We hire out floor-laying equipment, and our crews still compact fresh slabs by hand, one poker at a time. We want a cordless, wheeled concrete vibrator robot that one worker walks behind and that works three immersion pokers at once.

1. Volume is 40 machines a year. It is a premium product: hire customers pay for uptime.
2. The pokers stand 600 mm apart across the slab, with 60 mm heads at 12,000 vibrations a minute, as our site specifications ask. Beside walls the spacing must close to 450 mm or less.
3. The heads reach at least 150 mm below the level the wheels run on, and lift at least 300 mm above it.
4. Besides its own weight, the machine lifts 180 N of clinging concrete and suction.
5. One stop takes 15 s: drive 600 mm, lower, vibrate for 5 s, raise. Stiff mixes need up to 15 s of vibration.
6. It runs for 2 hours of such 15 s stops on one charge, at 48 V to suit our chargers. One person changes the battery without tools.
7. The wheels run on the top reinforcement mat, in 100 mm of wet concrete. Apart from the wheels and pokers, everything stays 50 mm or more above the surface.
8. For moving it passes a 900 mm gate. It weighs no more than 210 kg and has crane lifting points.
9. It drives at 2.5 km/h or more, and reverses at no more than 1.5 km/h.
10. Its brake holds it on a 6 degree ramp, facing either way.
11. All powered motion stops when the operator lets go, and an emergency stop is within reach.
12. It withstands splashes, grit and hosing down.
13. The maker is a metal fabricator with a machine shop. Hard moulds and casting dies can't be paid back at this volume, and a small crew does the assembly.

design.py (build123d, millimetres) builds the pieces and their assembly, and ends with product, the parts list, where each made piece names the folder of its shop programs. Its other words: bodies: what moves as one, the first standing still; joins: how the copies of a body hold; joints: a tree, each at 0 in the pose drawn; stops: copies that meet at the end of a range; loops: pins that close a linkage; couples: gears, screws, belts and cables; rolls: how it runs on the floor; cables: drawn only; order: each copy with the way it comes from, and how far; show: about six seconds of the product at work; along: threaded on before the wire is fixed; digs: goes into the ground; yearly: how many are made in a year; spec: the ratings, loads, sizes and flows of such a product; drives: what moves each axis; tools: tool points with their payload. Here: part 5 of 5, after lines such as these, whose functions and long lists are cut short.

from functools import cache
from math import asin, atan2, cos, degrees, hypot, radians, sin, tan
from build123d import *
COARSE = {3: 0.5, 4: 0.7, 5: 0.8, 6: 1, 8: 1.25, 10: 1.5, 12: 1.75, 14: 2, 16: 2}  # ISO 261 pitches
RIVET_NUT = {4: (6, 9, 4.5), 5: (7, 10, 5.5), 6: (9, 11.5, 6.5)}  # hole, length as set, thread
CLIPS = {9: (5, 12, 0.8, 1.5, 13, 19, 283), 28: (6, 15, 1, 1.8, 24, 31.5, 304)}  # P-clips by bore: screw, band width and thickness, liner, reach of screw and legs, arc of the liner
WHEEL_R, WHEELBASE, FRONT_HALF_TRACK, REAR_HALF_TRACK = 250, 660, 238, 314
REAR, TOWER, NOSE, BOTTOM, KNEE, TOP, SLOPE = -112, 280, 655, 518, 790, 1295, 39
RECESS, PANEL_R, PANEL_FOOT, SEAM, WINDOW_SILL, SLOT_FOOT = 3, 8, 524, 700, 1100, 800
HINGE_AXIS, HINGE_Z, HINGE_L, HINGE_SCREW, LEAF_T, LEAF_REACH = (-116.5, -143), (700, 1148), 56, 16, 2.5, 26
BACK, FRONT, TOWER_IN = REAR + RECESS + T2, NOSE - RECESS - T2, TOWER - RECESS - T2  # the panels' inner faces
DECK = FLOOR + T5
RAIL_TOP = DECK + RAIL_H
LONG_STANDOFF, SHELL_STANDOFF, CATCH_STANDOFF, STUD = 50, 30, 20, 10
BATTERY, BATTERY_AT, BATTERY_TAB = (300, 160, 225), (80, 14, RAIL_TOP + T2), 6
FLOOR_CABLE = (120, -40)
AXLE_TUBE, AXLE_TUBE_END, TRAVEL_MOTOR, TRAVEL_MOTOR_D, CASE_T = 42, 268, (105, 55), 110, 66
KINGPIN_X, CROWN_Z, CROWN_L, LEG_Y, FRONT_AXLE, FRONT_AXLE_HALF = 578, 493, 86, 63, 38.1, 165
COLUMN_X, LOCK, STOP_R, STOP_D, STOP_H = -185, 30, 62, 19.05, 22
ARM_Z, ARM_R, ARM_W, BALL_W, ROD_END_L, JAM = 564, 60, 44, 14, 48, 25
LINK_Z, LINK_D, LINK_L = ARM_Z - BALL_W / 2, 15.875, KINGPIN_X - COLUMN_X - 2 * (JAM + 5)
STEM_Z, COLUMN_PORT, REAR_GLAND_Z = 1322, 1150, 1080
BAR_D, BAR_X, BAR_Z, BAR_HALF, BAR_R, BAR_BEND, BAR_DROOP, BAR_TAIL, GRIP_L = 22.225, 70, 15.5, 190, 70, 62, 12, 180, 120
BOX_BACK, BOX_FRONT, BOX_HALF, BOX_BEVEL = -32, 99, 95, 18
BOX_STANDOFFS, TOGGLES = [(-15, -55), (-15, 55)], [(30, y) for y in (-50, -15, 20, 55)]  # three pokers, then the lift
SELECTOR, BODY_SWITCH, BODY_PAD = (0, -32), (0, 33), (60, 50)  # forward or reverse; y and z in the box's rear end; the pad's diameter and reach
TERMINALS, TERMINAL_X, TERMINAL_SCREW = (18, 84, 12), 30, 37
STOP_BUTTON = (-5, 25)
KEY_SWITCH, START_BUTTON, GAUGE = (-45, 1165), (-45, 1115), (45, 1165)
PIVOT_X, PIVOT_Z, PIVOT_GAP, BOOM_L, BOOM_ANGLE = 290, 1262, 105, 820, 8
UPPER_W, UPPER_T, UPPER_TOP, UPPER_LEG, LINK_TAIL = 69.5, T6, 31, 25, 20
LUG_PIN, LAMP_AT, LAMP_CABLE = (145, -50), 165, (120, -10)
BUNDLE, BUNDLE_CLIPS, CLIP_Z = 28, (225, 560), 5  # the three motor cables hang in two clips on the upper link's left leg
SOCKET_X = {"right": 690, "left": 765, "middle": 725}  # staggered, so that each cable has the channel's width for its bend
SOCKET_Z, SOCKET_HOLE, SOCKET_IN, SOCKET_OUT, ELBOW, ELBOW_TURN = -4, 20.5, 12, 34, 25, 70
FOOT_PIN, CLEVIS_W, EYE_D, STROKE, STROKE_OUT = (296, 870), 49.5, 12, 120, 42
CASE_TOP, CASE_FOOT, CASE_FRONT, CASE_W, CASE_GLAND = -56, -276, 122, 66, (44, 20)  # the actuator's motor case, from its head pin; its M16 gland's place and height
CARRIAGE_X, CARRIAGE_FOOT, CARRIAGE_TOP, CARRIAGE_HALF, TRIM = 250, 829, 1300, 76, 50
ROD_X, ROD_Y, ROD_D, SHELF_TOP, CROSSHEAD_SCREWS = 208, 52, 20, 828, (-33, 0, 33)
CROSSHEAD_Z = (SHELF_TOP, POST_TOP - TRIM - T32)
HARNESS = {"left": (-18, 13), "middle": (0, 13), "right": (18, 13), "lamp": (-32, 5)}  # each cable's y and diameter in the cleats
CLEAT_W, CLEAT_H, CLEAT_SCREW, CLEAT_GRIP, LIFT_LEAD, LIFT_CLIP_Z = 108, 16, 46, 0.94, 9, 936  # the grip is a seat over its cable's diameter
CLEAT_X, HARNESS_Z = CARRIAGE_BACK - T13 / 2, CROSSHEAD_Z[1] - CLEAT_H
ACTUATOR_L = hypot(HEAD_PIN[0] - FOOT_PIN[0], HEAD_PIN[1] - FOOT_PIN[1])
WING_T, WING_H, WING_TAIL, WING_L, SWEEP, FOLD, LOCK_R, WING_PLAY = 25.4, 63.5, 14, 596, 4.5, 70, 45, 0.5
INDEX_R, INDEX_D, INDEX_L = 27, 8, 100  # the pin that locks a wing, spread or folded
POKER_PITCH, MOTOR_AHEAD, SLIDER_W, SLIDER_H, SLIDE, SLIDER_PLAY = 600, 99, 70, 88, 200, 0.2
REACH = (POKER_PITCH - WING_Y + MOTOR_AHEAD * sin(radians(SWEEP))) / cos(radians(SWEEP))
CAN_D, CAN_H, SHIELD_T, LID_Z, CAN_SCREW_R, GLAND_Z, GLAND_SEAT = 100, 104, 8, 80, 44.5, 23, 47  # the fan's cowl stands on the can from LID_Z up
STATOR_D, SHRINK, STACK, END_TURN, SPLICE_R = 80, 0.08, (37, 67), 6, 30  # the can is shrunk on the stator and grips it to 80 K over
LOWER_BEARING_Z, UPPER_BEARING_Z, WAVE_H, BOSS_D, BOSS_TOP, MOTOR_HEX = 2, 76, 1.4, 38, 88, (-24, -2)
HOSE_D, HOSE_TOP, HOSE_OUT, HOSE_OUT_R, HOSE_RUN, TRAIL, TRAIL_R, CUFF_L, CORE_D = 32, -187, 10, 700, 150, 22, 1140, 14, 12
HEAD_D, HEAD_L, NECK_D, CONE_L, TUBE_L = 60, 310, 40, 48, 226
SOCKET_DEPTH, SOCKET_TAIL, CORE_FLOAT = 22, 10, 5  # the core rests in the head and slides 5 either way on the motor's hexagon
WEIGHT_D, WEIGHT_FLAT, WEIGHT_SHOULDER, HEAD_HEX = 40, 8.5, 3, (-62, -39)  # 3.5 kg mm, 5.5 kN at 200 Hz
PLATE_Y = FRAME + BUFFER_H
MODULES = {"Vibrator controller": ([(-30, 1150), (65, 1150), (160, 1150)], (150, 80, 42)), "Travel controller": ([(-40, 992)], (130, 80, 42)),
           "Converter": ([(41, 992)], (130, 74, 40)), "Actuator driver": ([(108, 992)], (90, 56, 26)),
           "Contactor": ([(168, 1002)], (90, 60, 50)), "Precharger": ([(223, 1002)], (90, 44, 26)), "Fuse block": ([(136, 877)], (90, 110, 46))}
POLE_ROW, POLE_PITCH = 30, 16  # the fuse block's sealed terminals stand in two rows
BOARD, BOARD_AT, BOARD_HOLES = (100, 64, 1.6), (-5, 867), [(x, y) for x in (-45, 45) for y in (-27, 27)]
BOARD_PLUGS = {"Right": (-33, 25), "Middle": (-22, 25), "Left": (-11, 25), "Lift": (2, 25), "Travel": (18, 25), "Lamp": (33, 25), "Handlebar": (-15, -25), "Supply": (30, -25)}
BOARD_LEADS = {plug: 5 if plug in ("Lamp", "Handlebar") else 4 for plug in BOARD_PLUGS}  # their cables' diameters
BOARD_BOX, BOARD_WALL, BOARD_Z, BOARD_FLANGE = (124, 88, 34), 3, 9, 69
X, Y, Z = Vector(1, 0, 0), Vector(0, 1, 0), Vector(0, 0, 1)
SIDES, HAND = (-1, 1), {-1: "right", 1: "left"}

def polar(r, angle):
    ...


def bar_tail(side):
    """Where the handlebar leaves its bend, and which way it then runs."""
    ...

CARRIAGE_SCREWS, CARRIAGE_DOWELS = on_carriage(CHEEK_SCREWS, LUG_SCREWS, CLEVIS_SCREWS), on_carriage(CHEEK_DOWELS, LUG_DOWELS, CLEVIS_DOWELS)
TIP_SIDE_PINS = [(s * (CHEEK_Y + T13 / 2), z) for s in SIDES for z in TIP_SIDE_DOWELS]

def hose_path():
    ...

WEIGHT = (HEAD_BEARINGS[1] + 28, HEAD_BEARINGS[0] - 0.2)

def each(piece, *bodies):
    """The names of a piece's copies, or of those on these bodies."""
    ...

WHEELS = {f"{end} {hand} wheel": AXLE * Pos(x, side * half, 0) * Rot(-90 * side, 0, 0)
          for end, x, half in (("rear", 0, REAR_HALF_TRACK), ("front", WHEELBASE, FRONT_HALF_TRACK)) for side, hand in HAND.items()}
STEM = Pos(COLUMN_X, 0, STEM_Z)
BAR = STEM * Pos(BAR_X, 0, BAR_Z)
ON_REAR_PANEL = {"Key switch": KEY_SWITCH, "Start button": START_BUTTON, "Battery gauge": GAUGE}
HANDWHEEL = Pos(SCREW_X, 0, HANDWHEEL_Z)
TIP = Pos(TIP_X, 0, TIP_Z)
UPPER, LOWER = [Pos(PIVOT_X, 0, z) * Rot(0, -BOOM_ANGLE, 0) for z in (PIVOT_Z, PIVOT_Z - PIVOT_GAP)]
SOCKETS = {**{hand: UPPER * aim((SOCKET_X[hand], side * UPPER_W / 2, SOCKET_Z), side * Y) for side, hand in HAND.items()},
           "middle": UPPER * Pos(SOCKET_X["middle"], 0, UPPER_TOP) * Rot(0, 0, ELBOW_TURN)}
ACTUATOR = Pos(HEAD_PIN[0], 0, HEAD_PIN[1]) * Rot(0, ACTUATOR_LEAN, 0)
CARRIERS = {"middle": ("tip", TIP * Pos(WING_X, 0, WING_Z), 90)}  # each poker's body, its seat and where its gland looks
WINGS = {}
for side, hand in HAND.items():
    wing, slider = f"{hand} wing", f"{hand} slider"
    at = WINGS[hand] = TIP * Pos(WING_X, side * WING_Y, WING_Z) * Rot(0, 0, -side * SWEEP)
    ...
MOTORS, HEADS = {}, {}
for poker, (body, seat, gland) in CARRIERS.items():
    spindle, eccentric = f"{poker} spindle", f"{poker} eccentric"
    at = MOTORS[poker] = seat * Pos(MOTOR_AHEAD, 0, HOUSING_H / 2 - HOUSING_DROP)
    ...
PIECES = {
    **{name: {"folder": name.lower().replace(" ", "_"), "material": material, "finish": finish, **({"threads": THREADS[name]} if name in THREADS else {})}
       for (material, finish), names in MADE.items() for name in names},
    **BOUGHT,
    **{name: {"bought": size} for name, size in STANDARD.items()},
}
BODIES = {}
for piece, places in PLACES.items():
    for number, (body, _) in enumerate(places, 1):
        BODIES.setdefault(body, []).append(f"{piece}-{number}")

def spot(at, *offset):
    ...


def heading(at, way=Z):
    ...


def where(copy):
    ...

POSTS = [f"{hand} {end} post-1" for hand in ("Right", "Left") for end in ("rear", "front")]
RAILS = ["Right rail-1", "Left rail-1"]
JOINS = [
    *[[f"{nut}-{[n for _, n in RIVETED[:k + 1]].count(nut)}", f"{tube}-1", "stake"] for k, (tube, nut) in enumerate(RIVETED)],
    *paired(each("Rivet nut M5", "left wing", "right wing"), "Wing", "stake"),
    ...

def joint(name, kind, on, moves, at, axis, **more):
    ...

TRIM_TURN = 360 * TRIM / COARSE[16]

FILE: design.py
JOINTS = [
    joint("steering", "hinge", "frame", "handlebar", (COLUMN_X, 0, STEM_Z), Z, range=[-LOCK, LOCK], holds_by="hand"),
    joint("drag link", "hinge", "handlebar", "drag link", (COLUMN_X, ARM_R, LINK_Z), Z),
    joint("kingpin", "hinge", "frame", "fork", (KINGPIN_X, 0, DECK), Z),
    *[joint(wheel, "hinge", "frame" if wheel.startswith("rear") else "fork", wheel, at.position, Y) for wheel, at in WHEELS.items()],
    joint("door", "hinge", "frame", "door", (*HINGE_AXIS, HINGE_Z[0]), -Z, range=[0, 90], holds_by=["Magnet-2", "Strike-2"]),
    joint("handwheel", "hinge", "frame", "handwheel", HANDWHEEL.position, Z, range=[-TRIM_TURN, 0]),
    joint("depth", "slide", "frame", "carriage", (ROD_X, 0, CROSSHEAD_Z[1]), Z),
    joint("boom", "hinge", "carriage", "upper link", UPPER.position, -Y),
    joint("lower link", "hinge", "carriage", "lower link", LOWER.position, -Y),
    joint("tip", "hinge", "upper link", "tip", TIP.position, -Y),
    joint("actuator", "hinge", "upper link", "actuator", ACTUATOR.position, -Y),
    joint("lift", "slide", "actuator", "rod", spot(ACTUATOR, 0, 0, -ACTUATOR_L), heading(ACTUATOR, -Z), range=[-STROKE_OUT, STROKE - STROKE_OUT]),
]
STOPS = [
    *[{"joint": "steering", "at": s * LOCK, "between": ["Stop post-1", "Floor plate-1"]} for s in SIDES],
    {"joint": "door", "at": 0, "between": ["Strike-1", "Magnet-1"]}, {"joint": "door", "at": 90, "between": ["Door leaf-1", "Frame leaf-1"]},
    {"joint": "handwheel", "at": 0, "between": ["Lower crosshead-1", "Shelf-1"]},
    {"joint": "handwheel", "at": -TRIM_TURN, "between": ["Upper crosshead-1", "Top plate-1"]},
]
COUPLES = [{"follows": "depth", "drive": "handwheel", "ratio": -COARSE[16] / 360, "between": ["Depth nut-1", "Depth screw-1"]}]
# The rear wheels have the only brake and carry 36% of the weight, 29% with the wings folded. Nose down, slurry-coated tyres slide from
# 4.6 degrees, so it works on level slabs and takes every ramp nose uphill, where they hold to 10 degrees
DRIVES = [
    *[{"joint": wheel, "by": ["Transaxle motor-1", *each("Transaxle shaft", wheel)], "rated": 45, "peak": 110, "speed": 190, "brake": True} for wheel in WHEELS if wheel.startswith("rear")],
    {"joint": "lift", "by": ["Actuator housing-1", "Actuator rod-1"], "rated": 4000, "peak": 4400, "speed": 35, "brake": True},
]
for k, (side, hand) in enumerate(HAND.items(), 1):
    wing, slider, pin, at = f"{hand} wing", f"{hand} slider", f"{hand} lock pin", WINGS[hand]
    JOINTS += [joint(pin, "slide", "tip", pin, where(f"Lock pin-{k}").position, Z, range=[0, INDEX_L + 5], loose=True),
               joint(wing, "hinge", "tip", wing, at.position, Z * -side, range=[-SWEEP, FOLD - SWEEP], after={pin: INDEX_L + 5}, holds_by=[f"Wing washer-{k}", "Hinge plate-1"]),
               joint(slider, "slide", wing, slider, spot(at, 0, side * REACH, 0), heading(at, Y * side), range=[-SLIDE, 0], holds_by=[f"Slider knob-{k}", f"Wing-{k}"])]
    STOPS += [*[{"joint": wing, "at": angle - SWEEP, "between": [f"Wing knob-{k}", "Hinge plate-1"]} for angle in (0, FOLD)],
              {"joint": slider, "at": 0, "between": [f"Slider-{k}", each("Stop screw", wing)[0]]}, {"joint": slider, "at": -SLIDE, "between": [f"Slider back-{k}", each("Stop screw", wing)[2]]}]
for k, (poker, (body, _, _)) in enumerate(CARRIERS.items(), 1):
    spindle, eccentric = f"{poker} spindle", f"{poker} eccentric"
    JOINTS += [joint(spindle, "hinge", body, spindle, MOTORS[poker].position, Z), joint(eccentric, "hinge", body, eccentric, spot(HEADS[poker], 0, 0, WEIGHT[1]), heading(HEADS[poker]))]
    COUPLES.append({"follows": eccentric, "drive": spindle, "ratio": 1, "cable": True})
    DRIVES.append({"joint": spindle, "by": [f"Stator-{k}", f"Rotor-{k}"], "rated": 0.9, "peak": 2.4, "speed": 72000})


def put(names, way=None, travel=80):
    """One step: the copies named, or all of a piece."""
    names = each(names) if isinstance(names, str) else names
    return {"put": names} if way is None else {"put": names, "from": list(way), "travel": travel}


def slid(names, *moves):
    """A step in several straight moves, from its place outward."""
    return {"put": names, "path": [list(move) for move in moves]}


def axially(names, travel=60, way=Z):
    """Screws, nuts, bushes and the like go on along their own axes; those that go the same way share a step."""
    ways = {}
    for name in each(names) if isinstance(names, str) else names:
        ways.setdefault(tuple(round(v, 6) + 0 for v in heading(where(name), way)), []).append(name)
    return [put(same, w, travel) for w, same in ways.items()]


def group(name, steps, way, travel):
    return [{"group": name, "steps": steps}, put(["@" + name], way, travel)]


def unit(k):
    return [f"Bearing unit housing-{k}", f"Bearing unit ring-{k}"]


def of_unit(piece, k):
    """The two washers or nuts of a flange bearing."""
    return each(piece)[2 * k - 2:2 * k]


def grubs(k):
    return axially([f"Grub screw-{2 * k - 1}", f"Grub screw-{2 * k}"], 8)


def rings(size, k):
    return [f"Inner ring {size}-{k}", f"Outer ring {size}-{k}"]


def clip_steps(name):
    return [put([band, liner], heading(where(band)), 20) for band, liner in zip(each(f"{name} clip band"), each(f"{name} clip liner"))]


def frame_steps():
    return [
        put("Floor plate"), put(RAILS, Z), put("Battery tray", Z), put("Cross bar", Z), put(POSTS, Z), put("Shelf", Z, 500), put("Top rail", Z), put("Top plate", Z),
        put("Upright", -Z), put("Axle web", X), put("Axle tie", X), *[step for size in RIVET_NUT for step in axially(each(f"Rivet nut M{size}", "frame"), 30)],
        put("Screw bush", -Z, 30), put("Floor grommet", Z, 30),
        *group("rear axle", [put(["Transaxle case-1", "Transaxle motor-1", *each("Transaxle shaft")]), put(["Axle plate-1"], Y, 460), *axially(each("Case bolt")[:4], 25),
                             put("Axle collar", Y, 250), put(["Axle plate-2"], Y, 250), *axially(each("Case bolt")[4:])], -Z, 400),
        *axially("Axle bolt", 30), put("Axle strap", -Y, 30), *axially("Strap bolt", 30),
        slid(unit(1), -X * 22, Z * 100), *[put([f"Bearing {piece}-{k}"], way, 60) for piece in ("washer", "nut") for k, way in ((1, Z), (2, X))], *axially(each("Bearing bolt")[:2]),
        *group("fork", [put("Fork crown"), put("Kingpin", Z, 60), put("Fork leg", -Z), put("Front axle", Y, 400), *axially("Stub axle"), put("Stop post", Z, 40)], -Z, 220),
        *grubs(1),
    ]


def wheel_steps(wheel):
    out, k = heading(WHEELS[wheel]), 1 + ("left" in wheel)
    if wheel.startswith("rear"):
        hub = [*axially([f"Key-{k}"], 20), put([f"Rear hub-{k}"], out), put([f"Hub washer-{k}"], out), put([f"Hub bolt-{k}"], out)]
    else:
        back = [-v for v in out]
        hub = [*group(f"front hub {k}", [put([f"Front hub-{k}"]), put(rings("6004", 2 * k - 1), back, 40), put([f"Hub seal-{k}"], back, 30), put([f"Hub spacer-{2 * k - 1}"], out), put(rings("6004", 2 * k), out, 40)], out, 160),
               put([f"Hub spacer-{2 * k}"], out), put([f"Stub washer-{k}"], out), put([f"Stub nut-{k}"], out)]
    return [*hub, put(each("Tyre", wheel) + each("Rim", wheel), out, 200), *axially(each("Wheel bolt", wheel), 100)]


def carriage_steps():
    return [
        *group("carriage", [
            put("Carriage plate"), put(each("Dowel", "carriage")[:len(CARRIAGE_DOWELS)], X, 20), put(each("Dowel", "carriage")[len(CARRIAGE_DOWELS):], -X, 20),
            put("Cheek", X), put("Pivot lug", X), put("Clevis plate", X), *axially("Carriage screw"),
            put("Lower crosshead", -X), put("Upper crosshead", -X), *axially("Crosshead screw"), *axially("Guide bush", 30),
            *[put([half], -Z, 40) for half in each("Cable cleat")], put("Cleat plate", -Z, 40), *axially("Cleat screw"),
            *clip_steps("Lift"), *axially("Lift clip washer", 16), *axially("Lift clip screw", 30), *axially("Lift clip nut", 20)], X, 250),
        put("Guide rod", Z, 480), *axially("Rod foot screw", 30),
    ]


def electrics_steps():
    modules = [put(name, -Y) for name in (*MODULES, "Board box")]
    return [
        *axially("Buffer"),
        *group("electronics", [put("Electronics plate"), *axially("Clinch nut", 20), *modules, *axially("Module screw"),
                               put("Logic board", -Y), *axially("Board screw"), put("Board lid", -Y), *axially("Lid screw")], Y, 100),
        *axially("Buffer screw"),
        put(["Thrust housing washer-1", "Thrust shaft washer-1"], Z, 20), put("Thrust cap", Z, 20), put("Depth screw", Z, 160), put("Lift collar", -Z, 120),
        slid(each("Collar pin"), Vector(heading(where("Collar pin-1"))) * 30, -X * 260),  # the screw is turned so that the punch comes in at the tower's open back
        put("Depth nut", -Z, 60), *axially("Nut screw", 30),
        {"group": "rear panel", "steps": [put("Rear panel"), put(["Stop button-1", "Stop head-1"], Z), *[put(name, -X) for name in ON_REAR_PANEL], *axially(each("Panel nut", "frame"), 40), put("Panel grommet", -X, 20)]},
        slid(["@rear panel"], Z * 50, -X * 450),
        *axially("Rear screw"), put("Handwheel", Z, 40), *axially("Handwheel pin", 90),
    ]


def steering_steps():
    steps = [put(["Steering arm-1"], Z, 120), *axially(["Arm pin-1"], 44), *axially(["Cross bolt-1"], 57), *axially(["Cross nut-1"], 12)]
    for k in (1, 2):
        steps += [*group(f"column bearing {k}", [put([f"Column bracket-{k}"]), put(unit(k + 2), Z), put(of_unit("Bearing washer", k + 2), Z, 30),
                                                *axially(each("Bearing bolt")[2 * k:2 * k + 2]), *axially(of_unit("Bearing nut", k + 2), 30)], -X, 60),
                  *axially(each("Bracket screw")[4 * k - 4:4 * k], 30)]
    bar = [put("Stem plate"), put("Column", -Z), put("Bar riser", Z), put("Terminal strip", Z), *axially("Strip screw"),
           *group("bar", [put("Handlebar"), *axially("Lever", 200), *axially("Throttle grip", 140), *axially("Grip", 140)], Z, 60),
           put("Bar clamp", Z), *axially("Clamp screw"), *axially(each("Long standoff", "handlebar")),
           *group("control box", [put("Box hood"), put("Box back", -X), put("Box end", X), put(["Body switch-1", "Body pad-1"], -X), *axially(each("Panel nut", "handlebar"), 24),
                                  put("Toggle", -Z), put("Lift toggle", -Z), put("Reverse selector", -Z), *axially("Toggle nut")], Z, 80), *axially("Hood screw")]
    link = [put("Drag link"), *axially("Jam nut", 20, -Z), *[put([f"Rod end-{k}", f"Rod end ball-{k}"], way) for k, way in ((1, X), (2, -X))]]
    return [*steps, *group("handlebar", bar, Z, 800), *grubs(3), *grubs(4), put("Column grommet", X, 20),
            put(["Steering arm-2"], -Z, 30), *axially(["Arm pin-2"]), *axially(["Cross bolt-2"]), *axially(["Cross nut-2"], 14), put("Column plug", -Z, 20),
            {"group": "drag link", "steps": link}, slid(["@drag link"], -Z * 6, -X * 850), *axially(["Link bolt-1"]), slid(["Link nut-1"], -Z * 12.2, (-170, -30, 0), Z * 250),
            slid(["Link bolt-2"], Z * 46, Y * 100), *axially(["Link nut-2"], 20),
            *group("bridge", [put("Bridge"), put(unit(2), Z), put(of_unit("Bearing washer", 2), Z, 30), *axially("Bridge bolt"), *axially(of_unit("Bearing nut", 2), 30)], Z, 100),
            *axially("Bridge screw"), *grubs(2), *axially(each("Long standoff", "frame")),
            put("Front panel", X, 500), put("Nose panel", X, 400), *axially("Front screw", 20)]


def boom_steps():
    steps = []
    for k, link in ((2, "lower link"), (1, "upper link")):
        built = [put("Upper link"), put("Link lug", heading(UPPER, -Z))] if k == 1 else [put(["Lower link-1"]), put("Link tie", Y), put(["Lower link-2"], Y)]
        built += [put(each("Pivot sleeve", link), Y, 140), *axially(each("Pivot bush", link), 30)]
        if k == 2:
            built += axially("Link plug", 20, Y)
        else:
            built += [put("Lamp grommet", heading(UPPER), 20), put(["Lamp-1", "Lamp lens-1"], heading(UPPER)), *axially("Lamp nut", 20),
                      *axially("Boom socket"), *axially("Top socket"), *axially("Socket nut", 10),
                      *clip_steps("Boom"), *axially("Boom clip screw", 30),
                      *[slid(each(f"Boom clip {piece}"), -Y * 38, Vector(heading(UPPER, -Z)) * 70) for piece in ("washer", "nut")]]
        steps += [*group(link, built, heading(UPPER, X), 120), *axially([f"Boom pin-{2 * k - 1}"], 200), *axially([f"Pin washer-{2 * k - 1}"], 30), *axially([f"Pin nut-{2 * k - 1}"], 30)]
        if k == 2:
            steps += [put(["Actuator housing-1", "Actuator motor-1", "Actuator gland-1", "Actuator rod-1"], heading(ACTUATOR), 450), *axially("Foot pin", 80), *axially("Thumb nut", 30)]
    tip = [put("Tip back"), put(each("Dowel", "tip")[:len(TIP_SIDE_PINS)], -X, 20), put(each("Dowel", "tip")[len(TIP_SIDE_PINS):], X, 20),
           put("Tip side", -X), *axially("Tip side screw"), put("Hinge plate", X), put("Gusset", X), *axially("Tip back screw", 120), put("Centre post", X), *axially("Post screw")]
    return [*steps, *axially("Head pin", 100), *axially(each("Pivot nut", "upper link")), *group("tip bracket", tip, X, 150), *axially(each("Boom pin", "tip"), 200),
            *axially(each("Pin washer", "tip"), 30), *axially(each("Pin nut", "tip"), 30)]


def wing_steps(k, hand):
    wing, slider, at = f"{hand} wing", f"{hand} slider", WINGS[hand]
    ahead, behind, out = heading(at, X), heading(at, -X), heading(where(f"Wing-{k}"), Y)
    return [*group(wing, [put([f"Wing-{k}"]), put([f"Wing insert-{k}"], [-v for v in out], 100), put([f"Wing cap-{k}"], out),
                          *axially(each("Rivet nut M5", wing), 30), *axially(each("Stop screw", wing))], out, 120),
            *axially([f"Wing pin-{k}"], 120), *axially([f"Pivot nut-{k + 1}"]), *axially([f"Wing washer-{k}"]), *axially([f"Wing knob-{k}"]), *axially([f"Lock pin-{k}"], 110),
            *group(slider, [put([f"Slider-{k}"]), put([f"Slot liner-{k}"], behind)], ahead, 80),
            *group(f"{slider} back", [put([f"Slider back-{k}"]), put([f"Back liner-{k}"], ahead)], behind, 80), *axially(each("Slider screw", slider)), *axially([f"Slider knob-{k}"])]


def poker_steps(k, poker):
    body, ahead, up, down = CARRIERS[poker][0], heading(MOTORS[poker], X), heading(HEADS[poker]), heading(HEADS[poker], -Z)
    one = lambda *pieces: [f"{piece}-{k}" for piece in pieces]
    rotor = [put(one("Motor shaft")), put(one("Rotor"), Z), put(rings("6001", k), Z), put(rings("6002", k), -Z)]
    can = [put(one("Motor can")), put(one("Stator"), -Z), *axially(each("Gland", body))]
    motor = [put(one("Coupling housing")), put(one("End shield"), Z), *axially(each("Shield screw", body)), *group(f"{poker} rotor", rotor, Z, 80), put(one("Wave washer"), Z, 30),
             *group(f"{poker} can", can, Z, 120), *axially(each("Can screw", body), 100), put(one("Fan"), Z, 30), put(one("Fan cowl"), Z, 40), *axially(each("Cowl screw", body), 40)]
    head = [put(one("Head tube")), put(rings("6204", 4 * k), down), put(rings("6204", 4 * k - 1), down), put(one("Eccentric"), up, 240), put(rings("6204", 4 * k - 3), up), put(rings("6204", 4 * k - 2), up),
            *group(f"{poker} seal", [put(one("Seal retainer")), put(one("Head seal"), down)], up, 60),
            *group(f"{poker} tip", [put(one("Head tip")), put([f"O-ring-{2 * k}"], up)], down, 40), *group(f"{poker} cone", [put(one("Head cone")), put([f"O-ring-{2 * k - 1}"], down)], up, 40),
            put(one("Ferrule", "Hose", "Cuff") + each("Core socket", f"{poker} spindle", f"{poker} eccentric"), up, 90)]
    return [put(one("Mount pad"), ahead), put(one("Motor mount"), ahead), *axially(each("Mount screw", body)), *group(f"{poker} motor", motor, ahead, 100), *axially(each("Housing screw", body), 24),
            *group(f"{poker} poker", head, -Z, 80), put(one("Plunger body", "Plunger knob"), ahead)]


def closing_steps():
    return [
        put("Battery", -Y, 300), *axially("Battery knob", 20), *axially("Shell standoff"), put("Side shell", Y), *axially("Shell screw"), *axially("Catch standoff"), *axially("Magnet"),
        *group("door", [put("Door"), put("Strike", Y), put(each("Frame leaf") + each("Door leaf"), -X), *axially("Door screw"), *axially("Door washer", 30), *axially("Door nut", 30)], -Y, 120), *axially("Hinge screw", 30),
    ]


ORDER = [
    *frame_steps(), *[step for wheel in WHEELS for step in wheel_steps(wheel)], *carriage_steps(), *electrics_steps(), *steering_steps(), *boom_steps(), *poker_steps(1, "middle"),
    *[step for k, hand in enumerate(HAND.values(), 1) for step in wing_steps(k, hand) + poker_steps(k + 1, hand)], *closing_steps(),
]


def cable(d, finish, *corners, bend=3.2):
    """A cable along corners, each a point of the frame or (body, point), rounded by bend diameters where there is room."""
    bodies, points = zip(*[(c[0], Vector(c[1])) if isinstance(c, tuple) and len(c) == 2 else ("frame", Vector(c)) for c in corners])
    ways = [(b - a).normalized() for a, b in zip(points, points[1:])]
    through = [(bodies[0], points[0], ways[0])]
    for k in range(1, len(ways)):
        room = [(points[k] - points[n]).length * (0.95 if n in (0, len(ways)) else 0.49) for n in (k - 1, k + 1)]
        lead = min(max(bend * d * tan(radians(ways[k - 1].get_angle(ways[k])) / 2), d), *room)
        through += [(bodies[k], points[k] - ways[k - 1] * lead, ways[k - 1]), (bodies[k], points[k] + ways[k] * lead, ways[k])]
    through.append((bodies[-1], points[-1], ways[-1]))
    return {"d": d, "finish": finish, "through": [[body, list(point), list(way)] for body, point, way in through]}


def socket(module, across=0, k=0, row=0):
    """A pole of a unit's sockets, or one of the board's."""
    if module in BOARD_PLUGS:
        return BOARD_AT[0] + BOARD_PLUGS[module][0], PLATE_Y - BOARD_Z - BOARD[2], BOARD_AT[1] + BOARD_PLUGS[module][1]
    spots, (length, _, high) = MODULES[module]
    return spots[k][0] + across, PLATE_Y - high, spots[k][1] + 24 - length / 2 + row * POLE_ROW


def lane(point, y):
    return point[0], y, point[2]


def jumper(d, finish, a, b, y):
    """A cable between two sockets on the electronics plate, standing off it as far as y."""
    return cable(d, finish, a, lane(a, y), lane(b, y), b)


def on(body, at, *points):
    return [(body, spot(at, *p)) for p in points]


def through_cleats(name, back, ahead):
    """From x = back, straight through the cleats and the carriage plate's window to x = ahead."""
    return [("carriage", (x, HARNESS[name][0], HARNESS_Z)) for x in (back, ahead)]


def in_clips(side):
    """A motor cable's way through both clips; the three lie in a triangle and sag between them."""
    _, _, t, liner, reach, _, _ = CLIPS[BUNDLE]
    y, z = polar(7.5, 270 - 120 * side)
    y, z = y + UPPER_W / 2 - UPPER_T - t - liner - BUNDLE / 2, z + CLIP_Z - reach
    first, second = BUNDLE_CLIPS
    return [(first - (25 if side else 36), y, z), (first + 25, y, z), ((first + second) / 2, y - 8, z - 14), (second - 25, y, z), (second + 25, y, z)]

def motor_cables(k, poker, side):
    """From a controller along the boom to a socket, which it meets from across the channel; the motor's own lead plugs in there."""
    start, (y, d), body, x = socket("Vibrator controller", -22, k), HARNESS[poker], CARRIERS[poker][0], SOCKET_X[poker]
    gland, back = MOTORS[poker] * Rot(0, 0, CARRIERS[poker][2]) * Pos(0, 0, GLAND_Z), 55 if k == 2 else 171
    way = [start, lane(start, y), (back, y, start[2]), *through_cleats(poker, back, ROOT_LOOP[0]), *on("upper link", UPPER, (ROOT_LOOP[1], 4 + 0.85 * y, ROOT_LOOP[2]), *in_clips(side))]
    inside, end = ("upper link", spot(SOCKETS[poker], 0, 0, -SOCKET_IN)), on(body, gland, (0, SPLICE_R, 0))
    if not side:
        bow = [*on("upper link", SOCKETS[poker], (SOCKET_OUT, 0, ELBOW), (MIDDLE_LOOP[0], 0, ELBOW)), *on(body, gland, MIDDLE_LOOP[1], (0, 104, 0))]
        return [cable(d, SHEATH, *way, *on("upper link", UPPER, (x, 0, -28)), inside), cable(14, SHEATH, *bow, *end)]
    loop = [*on("upper link", SOCKETS[poker], (0, 0, SOCKET_OUT), (0, 0, 87)), *[("tip", (u, side * v, w)) for u, v, w in CABLE_LOOP]]
    return [cable(d, RED_SHEATH, *way, *on("upper link", UPPER, *[(x - 110, y + 1, -31)] * (side > 0), (x, 1.15 * y, SOCKET_Z)), inside),
            cable(14, SHEATH, *loop, *on(body, gland, (0, 126, 0)), *end, bend=8)]


def core(poker):
    """The flexible shaft's wire core, from socket to socket."""
    motor, head, body = MOTORS[poker], HEADS[poker], CARRIERS[poker][0]
    run = [[body, spot(motor, *(hose_path() @ (k / 8))), heading(motor, hose_path() % (k / 8))] for k in range(9)]
    return {"d": CORE_D, "finish": "dark steel", "through": [[f"{poker} spindle", spot(motor, 0, 0, MOTOR_HEX[0] - CORE_FLOAT - SOCKET_TAIL), heading(motor, -Z)], *run,
                                                             [f"{poker} eccentric", spot(head, 0, 0, HEAD_HEX[1] + SOCKET_TAIL), heading(head, -Z)]]}


def grip_cable(side, reach, across):
    """From a lever or the throttle, under the bar and into the control box; across sets it beside its neighbour."""
    (start, way), x = bar_tail(side), TERMINAL_X + 2 * across
    low = Z * (28.5 + across)
    under = [start + way * (reach - 12) - low, start - low, Vector(0, side * (BAR_HALF - 10), -22.5 - across), Vector(0, side * (BOX_HALF + 25), -13.3), Vector(0, side * (76 - 2 * across), -13.3)]
    beside = [start + way * reach - Z * 15, *[p + X * across for p in under]]
    return cable(3.5, SHEATH, *on("handlebar", BAR, *beside), *on("handlebar", STEM, (x, side * (76 - 2 * across), 3), (x, side * 50, 8), (x, side * (TERMINAL_SCREW - 5), 8)))


# Rails and their loads
# 48 V, 90 Ah pack, 150 A, 300 A peak: 35 mm2 pair, 150 A slow main fuse, 250 A contactor, then the fuse block's branches. On a low pack
# (42 V) all drives at their ratings take 3 x 31 + 22 + 12 = 127 A; the controllers' limits add up to 290 A.
#   40 A to each vibrator controller (2 x 6 mm2; 63 A at peak torque), and on through a boom socket to its motor (3 x 6 mm2 with the Hall and thermistor cores);
#   30 A to the travel controller (2 x 4 mm2), and on to the transaxle's motor, Hall sensors and spring brake; 20 A to the converter; 1 A to the gauge.
#   3 A ahead of the contactor: key switch and emergency stop in series feed the precharger. The start button makes it charge the bus through 22 ohm
#   (2.5 A; 0.4 s for 5 mF). It closes the contactor only with the bus within 5 V of the pack (under 170 A), gives up after 2 s, and refuses to start
#   while the auxiliary contact shows the contactor welded. Only then does it switch the converter on. The stop or the key drops the contactor and
#   the converter, either of which halts every drive and lets both brakes fall in; after that, only the start button brings power back.
# 24 V, 30 A from the converter: actuator driver (18 A; 2 x 2.5 mm2, 9 across, to the actuator, whose end switches and brake are wired inside it);
#   logic board (0.1 A); lamp (0.4 A), on a fuse of its own on the board.
# 5 V, 50 mA from the board's regulator: its controller, and up the column (10 cores) to the throttle, both levers, five toggles and the body switch.
#   Seven MOSFETs start the vibrator controllers, run the actuator up or down, and enable and reverse the travel controller. They are off when the board
#   is dead, and their current returns through the levers, left NO and right NC: letting go, or clenching both hands, stops wheels, boom and pokers.
#   The reverse output returns through the locking selector and the body switch instead: pressed, the switch sends the machine away from the operator.
#   The travel controller holds reverse to 40%, 1.2 km/h. The boom moves only while its toggle is held. After power-up, or the body switch, the board
#   heeds no lever, toggle or throttle until it has seen it off. The pokers that are switched on run from lowering until they are lifted.
# A 15 s cycle: 2 s of travel, 5 s of vibrating, and the full stroke down and up in 6.9 s, 46% duty for the actuator. It takes 7.9 Wh: 5.4 for three pokers
# at full torque, 1.7 while they run light (300 W each) on the way down and up, 0.8 for lift, travel and lamp. Two hours take 3.8 of the pack's 4.3 kWh.
SHEATH, RED_SHEATH = "black rubber", "#8c1c24 plastic"
CABLE_LOOP = [(1030, 155, 1240), (1075, 200, 1110), (1160, 290, 1072), (1262, 395, 1135), (1300, 436, 1320)]  # the slack that the wings and sliders take up
# Slack for the boom's range, each loop 20 or more longer than its way at full lift
ROOT_LOOP = (346, 50, 23)  # the motor cables run out to this x, then up to this x and z of the upper link
MIDDLE_LOOP = (92, (84, 172, 14))  # the middle motor's lead: its run from the plug, and its corner from the motor
LIFT_LOOP = [(330, 0, 846), (372, -52, 831), (394, -56, 892)]  # the actuator's lead, in front of the rod's eye
PACK_PLUG = [Vector(BATTERY_AT) + (x, -BATTERY[1] / 2 - 13, BATTERY[2] - 10) for x in (-115, -89)]
FUSE_POLES = ["left", "middle", "minus", "right", "gauge", "key", "converter", "main", "precharge", "travel", "bus", "plus"]
FUSES = {name: socket("Fuse block", (k % 6 - 2.5) * POLE_PITCH, row=k // 6) for k, name in enumerate(FUSE_POLES)}
STOP_POLE, GAUGE_POLE = Vector(*STOP_BUTTON, TOP - RECESS - 47), Vector(REAR + RECESS + 28, *GAUGE)
KEY_POLE, START_POLE = [Vector(REAR + RECESS + 47, *at) for at in (KEY_SWITCH, START_BUTTON)]
LIFT_POLE, TRAVEL_POLE, LIFT_X = socket("Actuator driver", 14), socket("Travel controller", -22), CARRIAGE_X + sum(CLIPS[LIFT_LEAD][2:4]) + LIFT_LEAD / 2
PRECHARGE = {name: socket("Precharger", 4, row=k / 4) for k, name in enumerate(["bus", "coil", "start", "stop", "ready"])}
JUMPERS = [  # diameter, sheath, both ends, and the y at which it runs
    (11, RED_SHEATH, FUSES["main"], socket("Contactor", -17), 35), (11, RED_SHEATH, FUSES["bus"], socket("Contactor", 17), 30),
    (4, SHEATH, FUSES["precharge"], PRECHARGE["bus"], 67), (5, SHEATH, socket("Contactor"), PRECHARGE["coil"], 25), (3, SHEATH, socket("Converter", -10), PRECHARGE["ready"], 15),
    *[(10, SHEATH, FUSES[poker], socket("Vibrator controller", 2, k), y) for k, (poker, y) in enumerate((("left", -5), ("middle", 40), ("right", 25)))],
    (9, SHEATH, FUSES["travel"], socket("Travel controller", 2), 25), (7, SHEATH, FUSES["converter"], socket("Converter"), 40),
    (6, RED_SHEATH, socket("Converter", 20), socket("Actuator driver", -2), 65), (4, RED_SHEATH, socket("Converter", -20), socket("Supply"), -40),
    *[(4, SHEATH, socket(plug), socket("Vibrator controller", 22, k), y) for k, (plug, y) in enumerate((("Left", 55), ("Middle", 65), ("Right", -60)))],
    (4, SHEATH, socket("Lift"), socket("Actuator driver", -16), 50), (4, SHEATH, socket("Travel"), socket("Travel controller", 22), 70),
]
CABLES = [
    *[cable(11, finish, plug, (plug.X, plug.Y, fuse[2]), lane(fuse, plug.Y), fuse) for finish, plug, fuse in zip((RED_SHEATH, SHEATH), PACK_PLUG, (FUSES["plus"], FUSES["minus"]))],
    *[jumper(*ends) for ends in JUMPERS],
    cable(3, RED_SHEATH, FUSES["key"], lane(FUSES["key"], -60), KEY_POLE + (45, -5, 0), KEY_POLE - Y * 5),
    cable(3, RED_SHEATH, KEY_POLE + Y * 5, KEY_POLE + (30, 5, 0), STOP_POLE + (-5, 0, -30), STOP_POLE - X * 5),
    cable(3, RED_SHEATH, STOP_POLE + X * 5, STOP_POLE + (5, 0, -170), lane(PRECHARGE["stop"], -15), PRECHARGE["stop"]),
    cable(4, RED_SHEATH, START_POLE, START_POLE + X * 30, lane(PRECHARGE["start"], -35), PRECHARGE["start"]),
    cable(4, SHEATH, FUSES["gauge"], lane(FUSES["gauge"], 0), (GAUGE_POLE.X + 60, 0, GAUGE_POLE.Z - 40), GAUGE_POLE + X * 30, GAUGE_POLE),
    *motor_cables(0, "left", 1), *motor_cables(1, "middle", 0), *motor_cables(2, "right", -1), *[core(poker) for poker in CARRIERS],
    cable(13, SHEATH, TRAVEL_POLE, lane(TRAVEL_POLE, -10), (BACK + 10, FLOOR_CABLE[1], 810), (BACK + 10, FLOOR_CABLE[1], RAIL_TOP - 14), (*FLOOR_CABLE, RAIL_TOP - 14),
          (*FLOOR_CABLE, WHEEL_R + TRAVEL_MOTOR[1] + TRAVEL_MOTOR_D / 2 - 2), bend=3),
    cable(LIFT_LEAD, SHEATH, LIFT_POLE, lane(LIFT_POLE, 0), (184, 0, 962), *on("carriage", Pos(LIFT_X, 0, 0), (-62, 0, 1024), (0, 0, 1024), (0, 0, LIFT_LOOP[0][2])),
          *[("carriage", p) for p in LIFT_LOOP], *on("actuator", ACTUATOR * Pos(CASE_GLAND[0], 0, CASE_FOOT), (0, 0, -54), (0, 0, 7))),
    cable(BOARD_LEADS["Lamp"], SHEATH, socket("Lamp"), lane(socket("Lamp"), HARNESS["lamp"][0]), (socket("Lamp")[0], HARNESS["lamp"][0], 1140), *through_cleats("lamp", 171, 330),
          *on("upper link", UPPER, (20, -22, -30), (30, -22, 6), (90, -22, 8), (*LAMP_CABLE, 9), (*LAMP_CABLE, UPPER_TOP + 18), (LAMP_AT - 46, 0, UPPER_TOP + 55), (LAMP_AT - 22, 0, UPPER_TOP + 55))),
    cable(BOARD_LEADS["Handlebar"], SHEATH, socket("Handlebar"), lane(socket("Handlebar"), -24), (BACK + 65, 0, REAR_GLAND_Z), (REAR - 23, 0, REAR_GLAND_Z),
          *on("handlebar", Pos(COLUMN_X, 0, 0), (50, 0, COLUMN_PORT), (-6, 0, COLUMN_PORT), (-6, 0, STEM_Z + 30), (TERMINAL_X - 4, 0, STEM_Z + 30), (TERMINAL_X - 4, 0, STEM_Z + TERMINALS[2]))),
    *[grip_cable(side, 30, -2.5) for side in SIDES], grip_cable(-1, BAR_TAIL - GRIP_L, 2.5),
    *[cable(1.5, RED_SHEATH, *on("handlebar", STEM, (x + pole, y, LONG_STANDOFF - 28), (x + pole, y, 17), (x + 0.7 * pole, 0.35 * y, 17), (x + 0.7 * pole, 0.35 * y, TERMINALS[2])))
      for x, y in TOGGLES for pole in (0, 9.5, -9.5)[:3 if (x, y) == TOGGLES[3] else 2]],
    *[cable(1.5, RED_SHEATH, *on("handlebar", STEM, (SELECTOR[0] + pole, SELECTOR[1], LONG_STANDOFF - 28), (SELECTOR[0] + pole, SELECTOR[1], z), (TERMINAL_X - TERMINALS[0] / 2, SELECTOR[1] + 4, z)))
      for pole, z in ((0, 6), (9.5, 10))],
    cable(3, SHEATH, *on("handlebar", STEM, (BOX_BACK + 22, 6, BODY_SWITCH[1]), (BOX_BACK + 38, 12, BODY_SWITCH[1]), (BOX_BACK + 38, 24, 8), (TERMINAL_X - TERMINALS[0] / 2, 24, 8))),
]

product = {
    "name": "Slabrator concrete vibrator robot",
    "yearly": 40,
    "pieces": PIECES,
    "bodies": BODIES,
    "joins": JOINS,
    "joints": JOINTS,
    "stops": STOPS,
    "loops": [{"between": ["drag link", "fork"], "at": [KINGPIN_X, ARM_R, LINK_Z], "axis": list(Z)},
              {"between": ["lower link", "tip"], "at": spot(LOWER, BOOM_L, 0, 0), "axis": list(Y)},
              {"between": ["rod", "carriage"], "at": [FOOT_PIN[0], 0, FOOT_PIN[1]], "axis": list(Y)}],
    "couples": COUPLES,
    "drives": DRIVES,
    "rolls": {"along": list(X), "wheels": [[wheel, *each("Tyre", wheel)] for wheel in WHEELS]},
    "tools": [{"on": f"Head tip-{k}", "at": spot(at, 0, 0, -HEAD_L), "payload_kg": 3} for k, at in enumerate(HEADS.values(), 1)],  # concrete that clings to a head
    "digs": each("Head tip") + each("Head tube") + each("Head cone"),  # the wheels run on the top mat, and the heads sink through it into the wet concrete
    "cables": CABLES,
    "order": ORDER,
    "show": [{"move": {"lift": STROKE - STROKE_OUT - 8}, "seconds": 1.5}, {"move": {"roll": POKER_PITCH, "steering": 12}, "seconds": 1.2}, {"move": {"steering": 0}, "seconds": 0.5},
             {"move": {"lift": 4 - STROKE_OUT}, "seconds": 1.7}, {"move": {f"{poker} spindle": 1440 for poker in CARRIERS}, "seconds": 1.3, "steady": True}],
    "spec": {"grams": 190000, "volts": 48, "run_hours": 2,
             "work": [{"drive": "lift", "by": "motor", "out": "boom", "travel": 45, "newtons": 150000, "rated": 4000}]},  # beyond its own weight: concrete that clings to the heads, and its suction
}
